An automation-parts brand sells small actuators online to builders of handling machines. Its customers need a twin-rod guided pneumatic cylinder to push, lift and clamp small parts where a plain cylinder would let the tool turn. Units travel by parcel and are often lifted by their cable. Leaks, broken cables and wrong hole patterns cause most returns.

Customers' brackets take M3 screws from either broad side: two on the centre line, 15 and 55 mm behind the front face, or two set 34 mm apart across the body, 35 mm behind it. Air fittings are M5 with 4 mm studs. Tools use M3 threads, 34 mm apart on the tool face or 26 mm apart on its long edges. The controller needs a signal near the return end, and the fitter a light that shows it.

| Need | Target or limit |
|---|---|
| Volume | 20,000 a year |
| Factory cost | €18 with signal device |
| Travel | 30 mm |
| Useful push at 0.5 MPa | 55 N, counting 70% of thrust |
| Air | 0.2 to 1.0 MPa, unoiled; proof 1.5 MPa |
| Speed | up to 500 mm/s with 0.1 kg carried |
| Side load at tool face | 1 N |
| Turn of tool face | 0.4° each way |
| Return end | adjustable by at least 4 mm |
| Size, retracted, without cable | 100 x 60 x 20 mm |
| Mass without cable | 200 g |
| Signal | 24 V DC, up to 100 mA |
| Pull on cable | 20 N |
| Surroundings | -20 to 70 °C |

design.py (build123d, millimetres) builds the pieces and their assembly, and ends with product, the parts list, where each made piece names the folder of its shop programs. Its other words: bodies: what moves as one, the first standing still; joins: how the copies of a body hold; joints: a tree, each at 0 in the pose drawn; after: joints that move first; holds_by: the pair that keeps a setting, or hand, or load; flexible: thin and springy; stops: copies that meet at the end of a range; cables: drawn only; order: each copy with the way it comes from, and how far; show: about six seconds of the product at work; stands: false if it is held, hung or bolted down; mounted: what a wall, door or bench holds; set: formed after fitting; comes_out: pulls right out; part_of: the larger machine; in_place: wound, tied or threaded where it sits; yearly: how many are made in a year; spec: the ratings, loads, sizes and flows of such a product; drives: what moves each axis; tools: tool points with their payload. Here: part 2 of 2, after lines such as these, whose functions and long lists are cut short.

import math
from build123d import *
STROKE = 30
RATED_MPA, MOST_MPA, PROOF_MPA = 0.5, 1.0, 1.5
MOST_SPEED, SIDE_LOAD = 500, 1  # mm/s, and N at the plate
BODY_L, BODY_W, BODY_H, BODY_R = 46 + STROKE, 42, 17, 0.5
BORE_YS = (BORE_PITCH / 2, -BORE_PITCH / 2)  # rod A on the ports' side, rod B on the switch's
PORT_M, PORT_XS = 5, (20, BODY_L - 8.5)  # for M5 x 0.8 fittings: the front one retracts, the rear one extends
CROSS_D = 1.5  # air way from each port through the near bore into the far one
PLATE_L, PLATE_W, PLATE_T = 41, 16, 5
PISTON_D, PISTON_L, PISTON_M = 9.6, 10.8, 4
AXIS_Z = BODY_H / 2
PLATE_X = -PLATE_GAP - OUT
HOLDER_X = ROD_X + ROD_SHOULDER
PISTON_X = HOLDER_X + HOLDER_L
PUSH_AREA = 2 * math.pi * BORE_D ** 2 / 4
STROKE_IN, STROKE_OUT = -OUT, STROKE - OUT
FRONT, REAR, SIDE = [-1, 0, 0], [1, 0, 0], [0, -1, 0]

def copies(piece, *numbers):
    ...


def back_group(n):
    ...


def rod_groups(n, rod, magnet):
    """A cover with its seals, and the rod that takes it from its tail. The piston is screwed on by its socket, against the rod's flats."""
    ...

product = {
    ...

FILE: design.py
    # Bores, rod bearings, seals and wear rings get a film of lithium grease NLGI 2 before they go together, and the hollows of the U-cups are filled with it:
    # the cylinder runs on unoiled air. Pistons take 0.5 N m, plate screws 1.2, the lock nut 1.
    "order": [
        {"put": ["Body-1"]},
        back_group(1), back_group(2),
        {"put": ["@back cover 1"], "from": REAR, "travel": 15},
        {"put": ["@back cover 2"], "from": REAR, "travel": 15},
        {"put": copies("Rear circlip", 1, 2), "from": REAR, "travel": 10},
        *rod_groups(1, "Rod A-1", []), *rod_groups(2, "Rod B-1", ["Magnet washer-1", "Magnet-1"]),
        {"put": ["@rod 1"], "from": FRONT, "travel": 70},
        {"put": ["@rod 2"], "from": FRONT, "travel": 70},
        {"put": copies("Front circlip", 1, 2), "from": FRONT, "travel": 20},
        {"group": "stop", "steps": [
            {"put": ["Stop screw-1"]},
            {"put": ["Stop tip-1"], "from": FRONT, "travel": 8},
            {"put": ["Lock nut-1"], "from": REAR, "travel": 15}]},
        {"put": ["@stop"], "from": FRONT, "travel": 25},
        {"put": ["End plate-1"], "from": FRONT, "travel": 10},
        {"put": copies("Plate screw", 1, 2), "from": FRONT, "travel": 15},
        {"group": "switch", "steps": [
            {"put": ["Clamp insert-1"]},
            {"put": ["Switch case-1"], "from": SIDE, "travel": 12},  # moulded over it
            {"put": ["Lamp lens-1"], "from": SIDE, "travel": 5},
            {"put": ["Switch board-1", "Cable ferrule-1"], "from": REAR, "travel": 22},  # both are on the cable's end
            {"put": ["Switch cap-1"], "from": SIDE, "travel": 12},  # down the cable, on which it was threaded first
            {"put": ["Potting-1"], "in_place": "poured"}]},  # foot up, into the case that lens and cap have shut
        {"put": ["@switch"], "from": REAR, "travel": 40},
        {"put": ["Clamp screw-1"], "from": SIDE, "travel": 10},
        {"put": ["Label-1"], "from": [0, 0, 1], "travel": 10},
    ],
    "show": [
        {"light": True, "seconds": 0.3},
        {"light": False, "move": {"stroke": STROKE_OUT}, "seconds": 1.3},
        {"move": {"stroke": STROKE_IN}, "seconds": 1.3},
        {"light": True, "seconds": 0.6},
        {"light": False, "move": {"stroke": STROKE_OUT}, "seconds": 0.8},
        {"move": {"stroke": STROKE_IN}, "seconds": 0.8},
        {"light": True, "seconds": 0.6},
        {"move": {"stroke": 0}, "seconds": 0.4},
    ],
    # The gap behind the plate closes with up to 100 N: the machine guards it.
    "mounted": ["Body-1"],
    "stands": False,
    "part_of": "handling machine",
    "spec": {
        "grams": 175,
        "size": [BODY_L - PLATE_X + PLATE_T, None, BODY_H],
        "volts": 24,
        "mates": [["Body-1", "M5"], ["End plate-1", "M3"]],
        "work": [{"drive": "stroke", "by": "fluid", "out": "stroke", "travel": STROKE, "newtons": round(0.7 * PUSH_AREA * RATED_MPA), "rated": round(PUSH_AREA * RATED_MPA, 1)}],
        "loads": [{"in": "Body-1", "bar": 10 * PROOF_MPA}, {"joint": "stroke", "newtons": round(PUSH_AREA * MOST_MPA)},
                  {"on": "End plate-1", "newtons": SIDE_LOAD, "way": [0, 0, -1]}],
        # from each port to the piston's face in the far bore
        "flows": [{"of": "air", "bar": 10 * MOST_MPA, "in": [x, BODY_W / 2 - 1, AXIS_Z], "out": [far, BORE_YS[1] - 4, AXIS_Z], "bore": CROSS_D}
                  for x, far in zip(PORT_XS, (HOLDER_X - 5, PISTON_X + PISTON_L + 2))],
    },
}
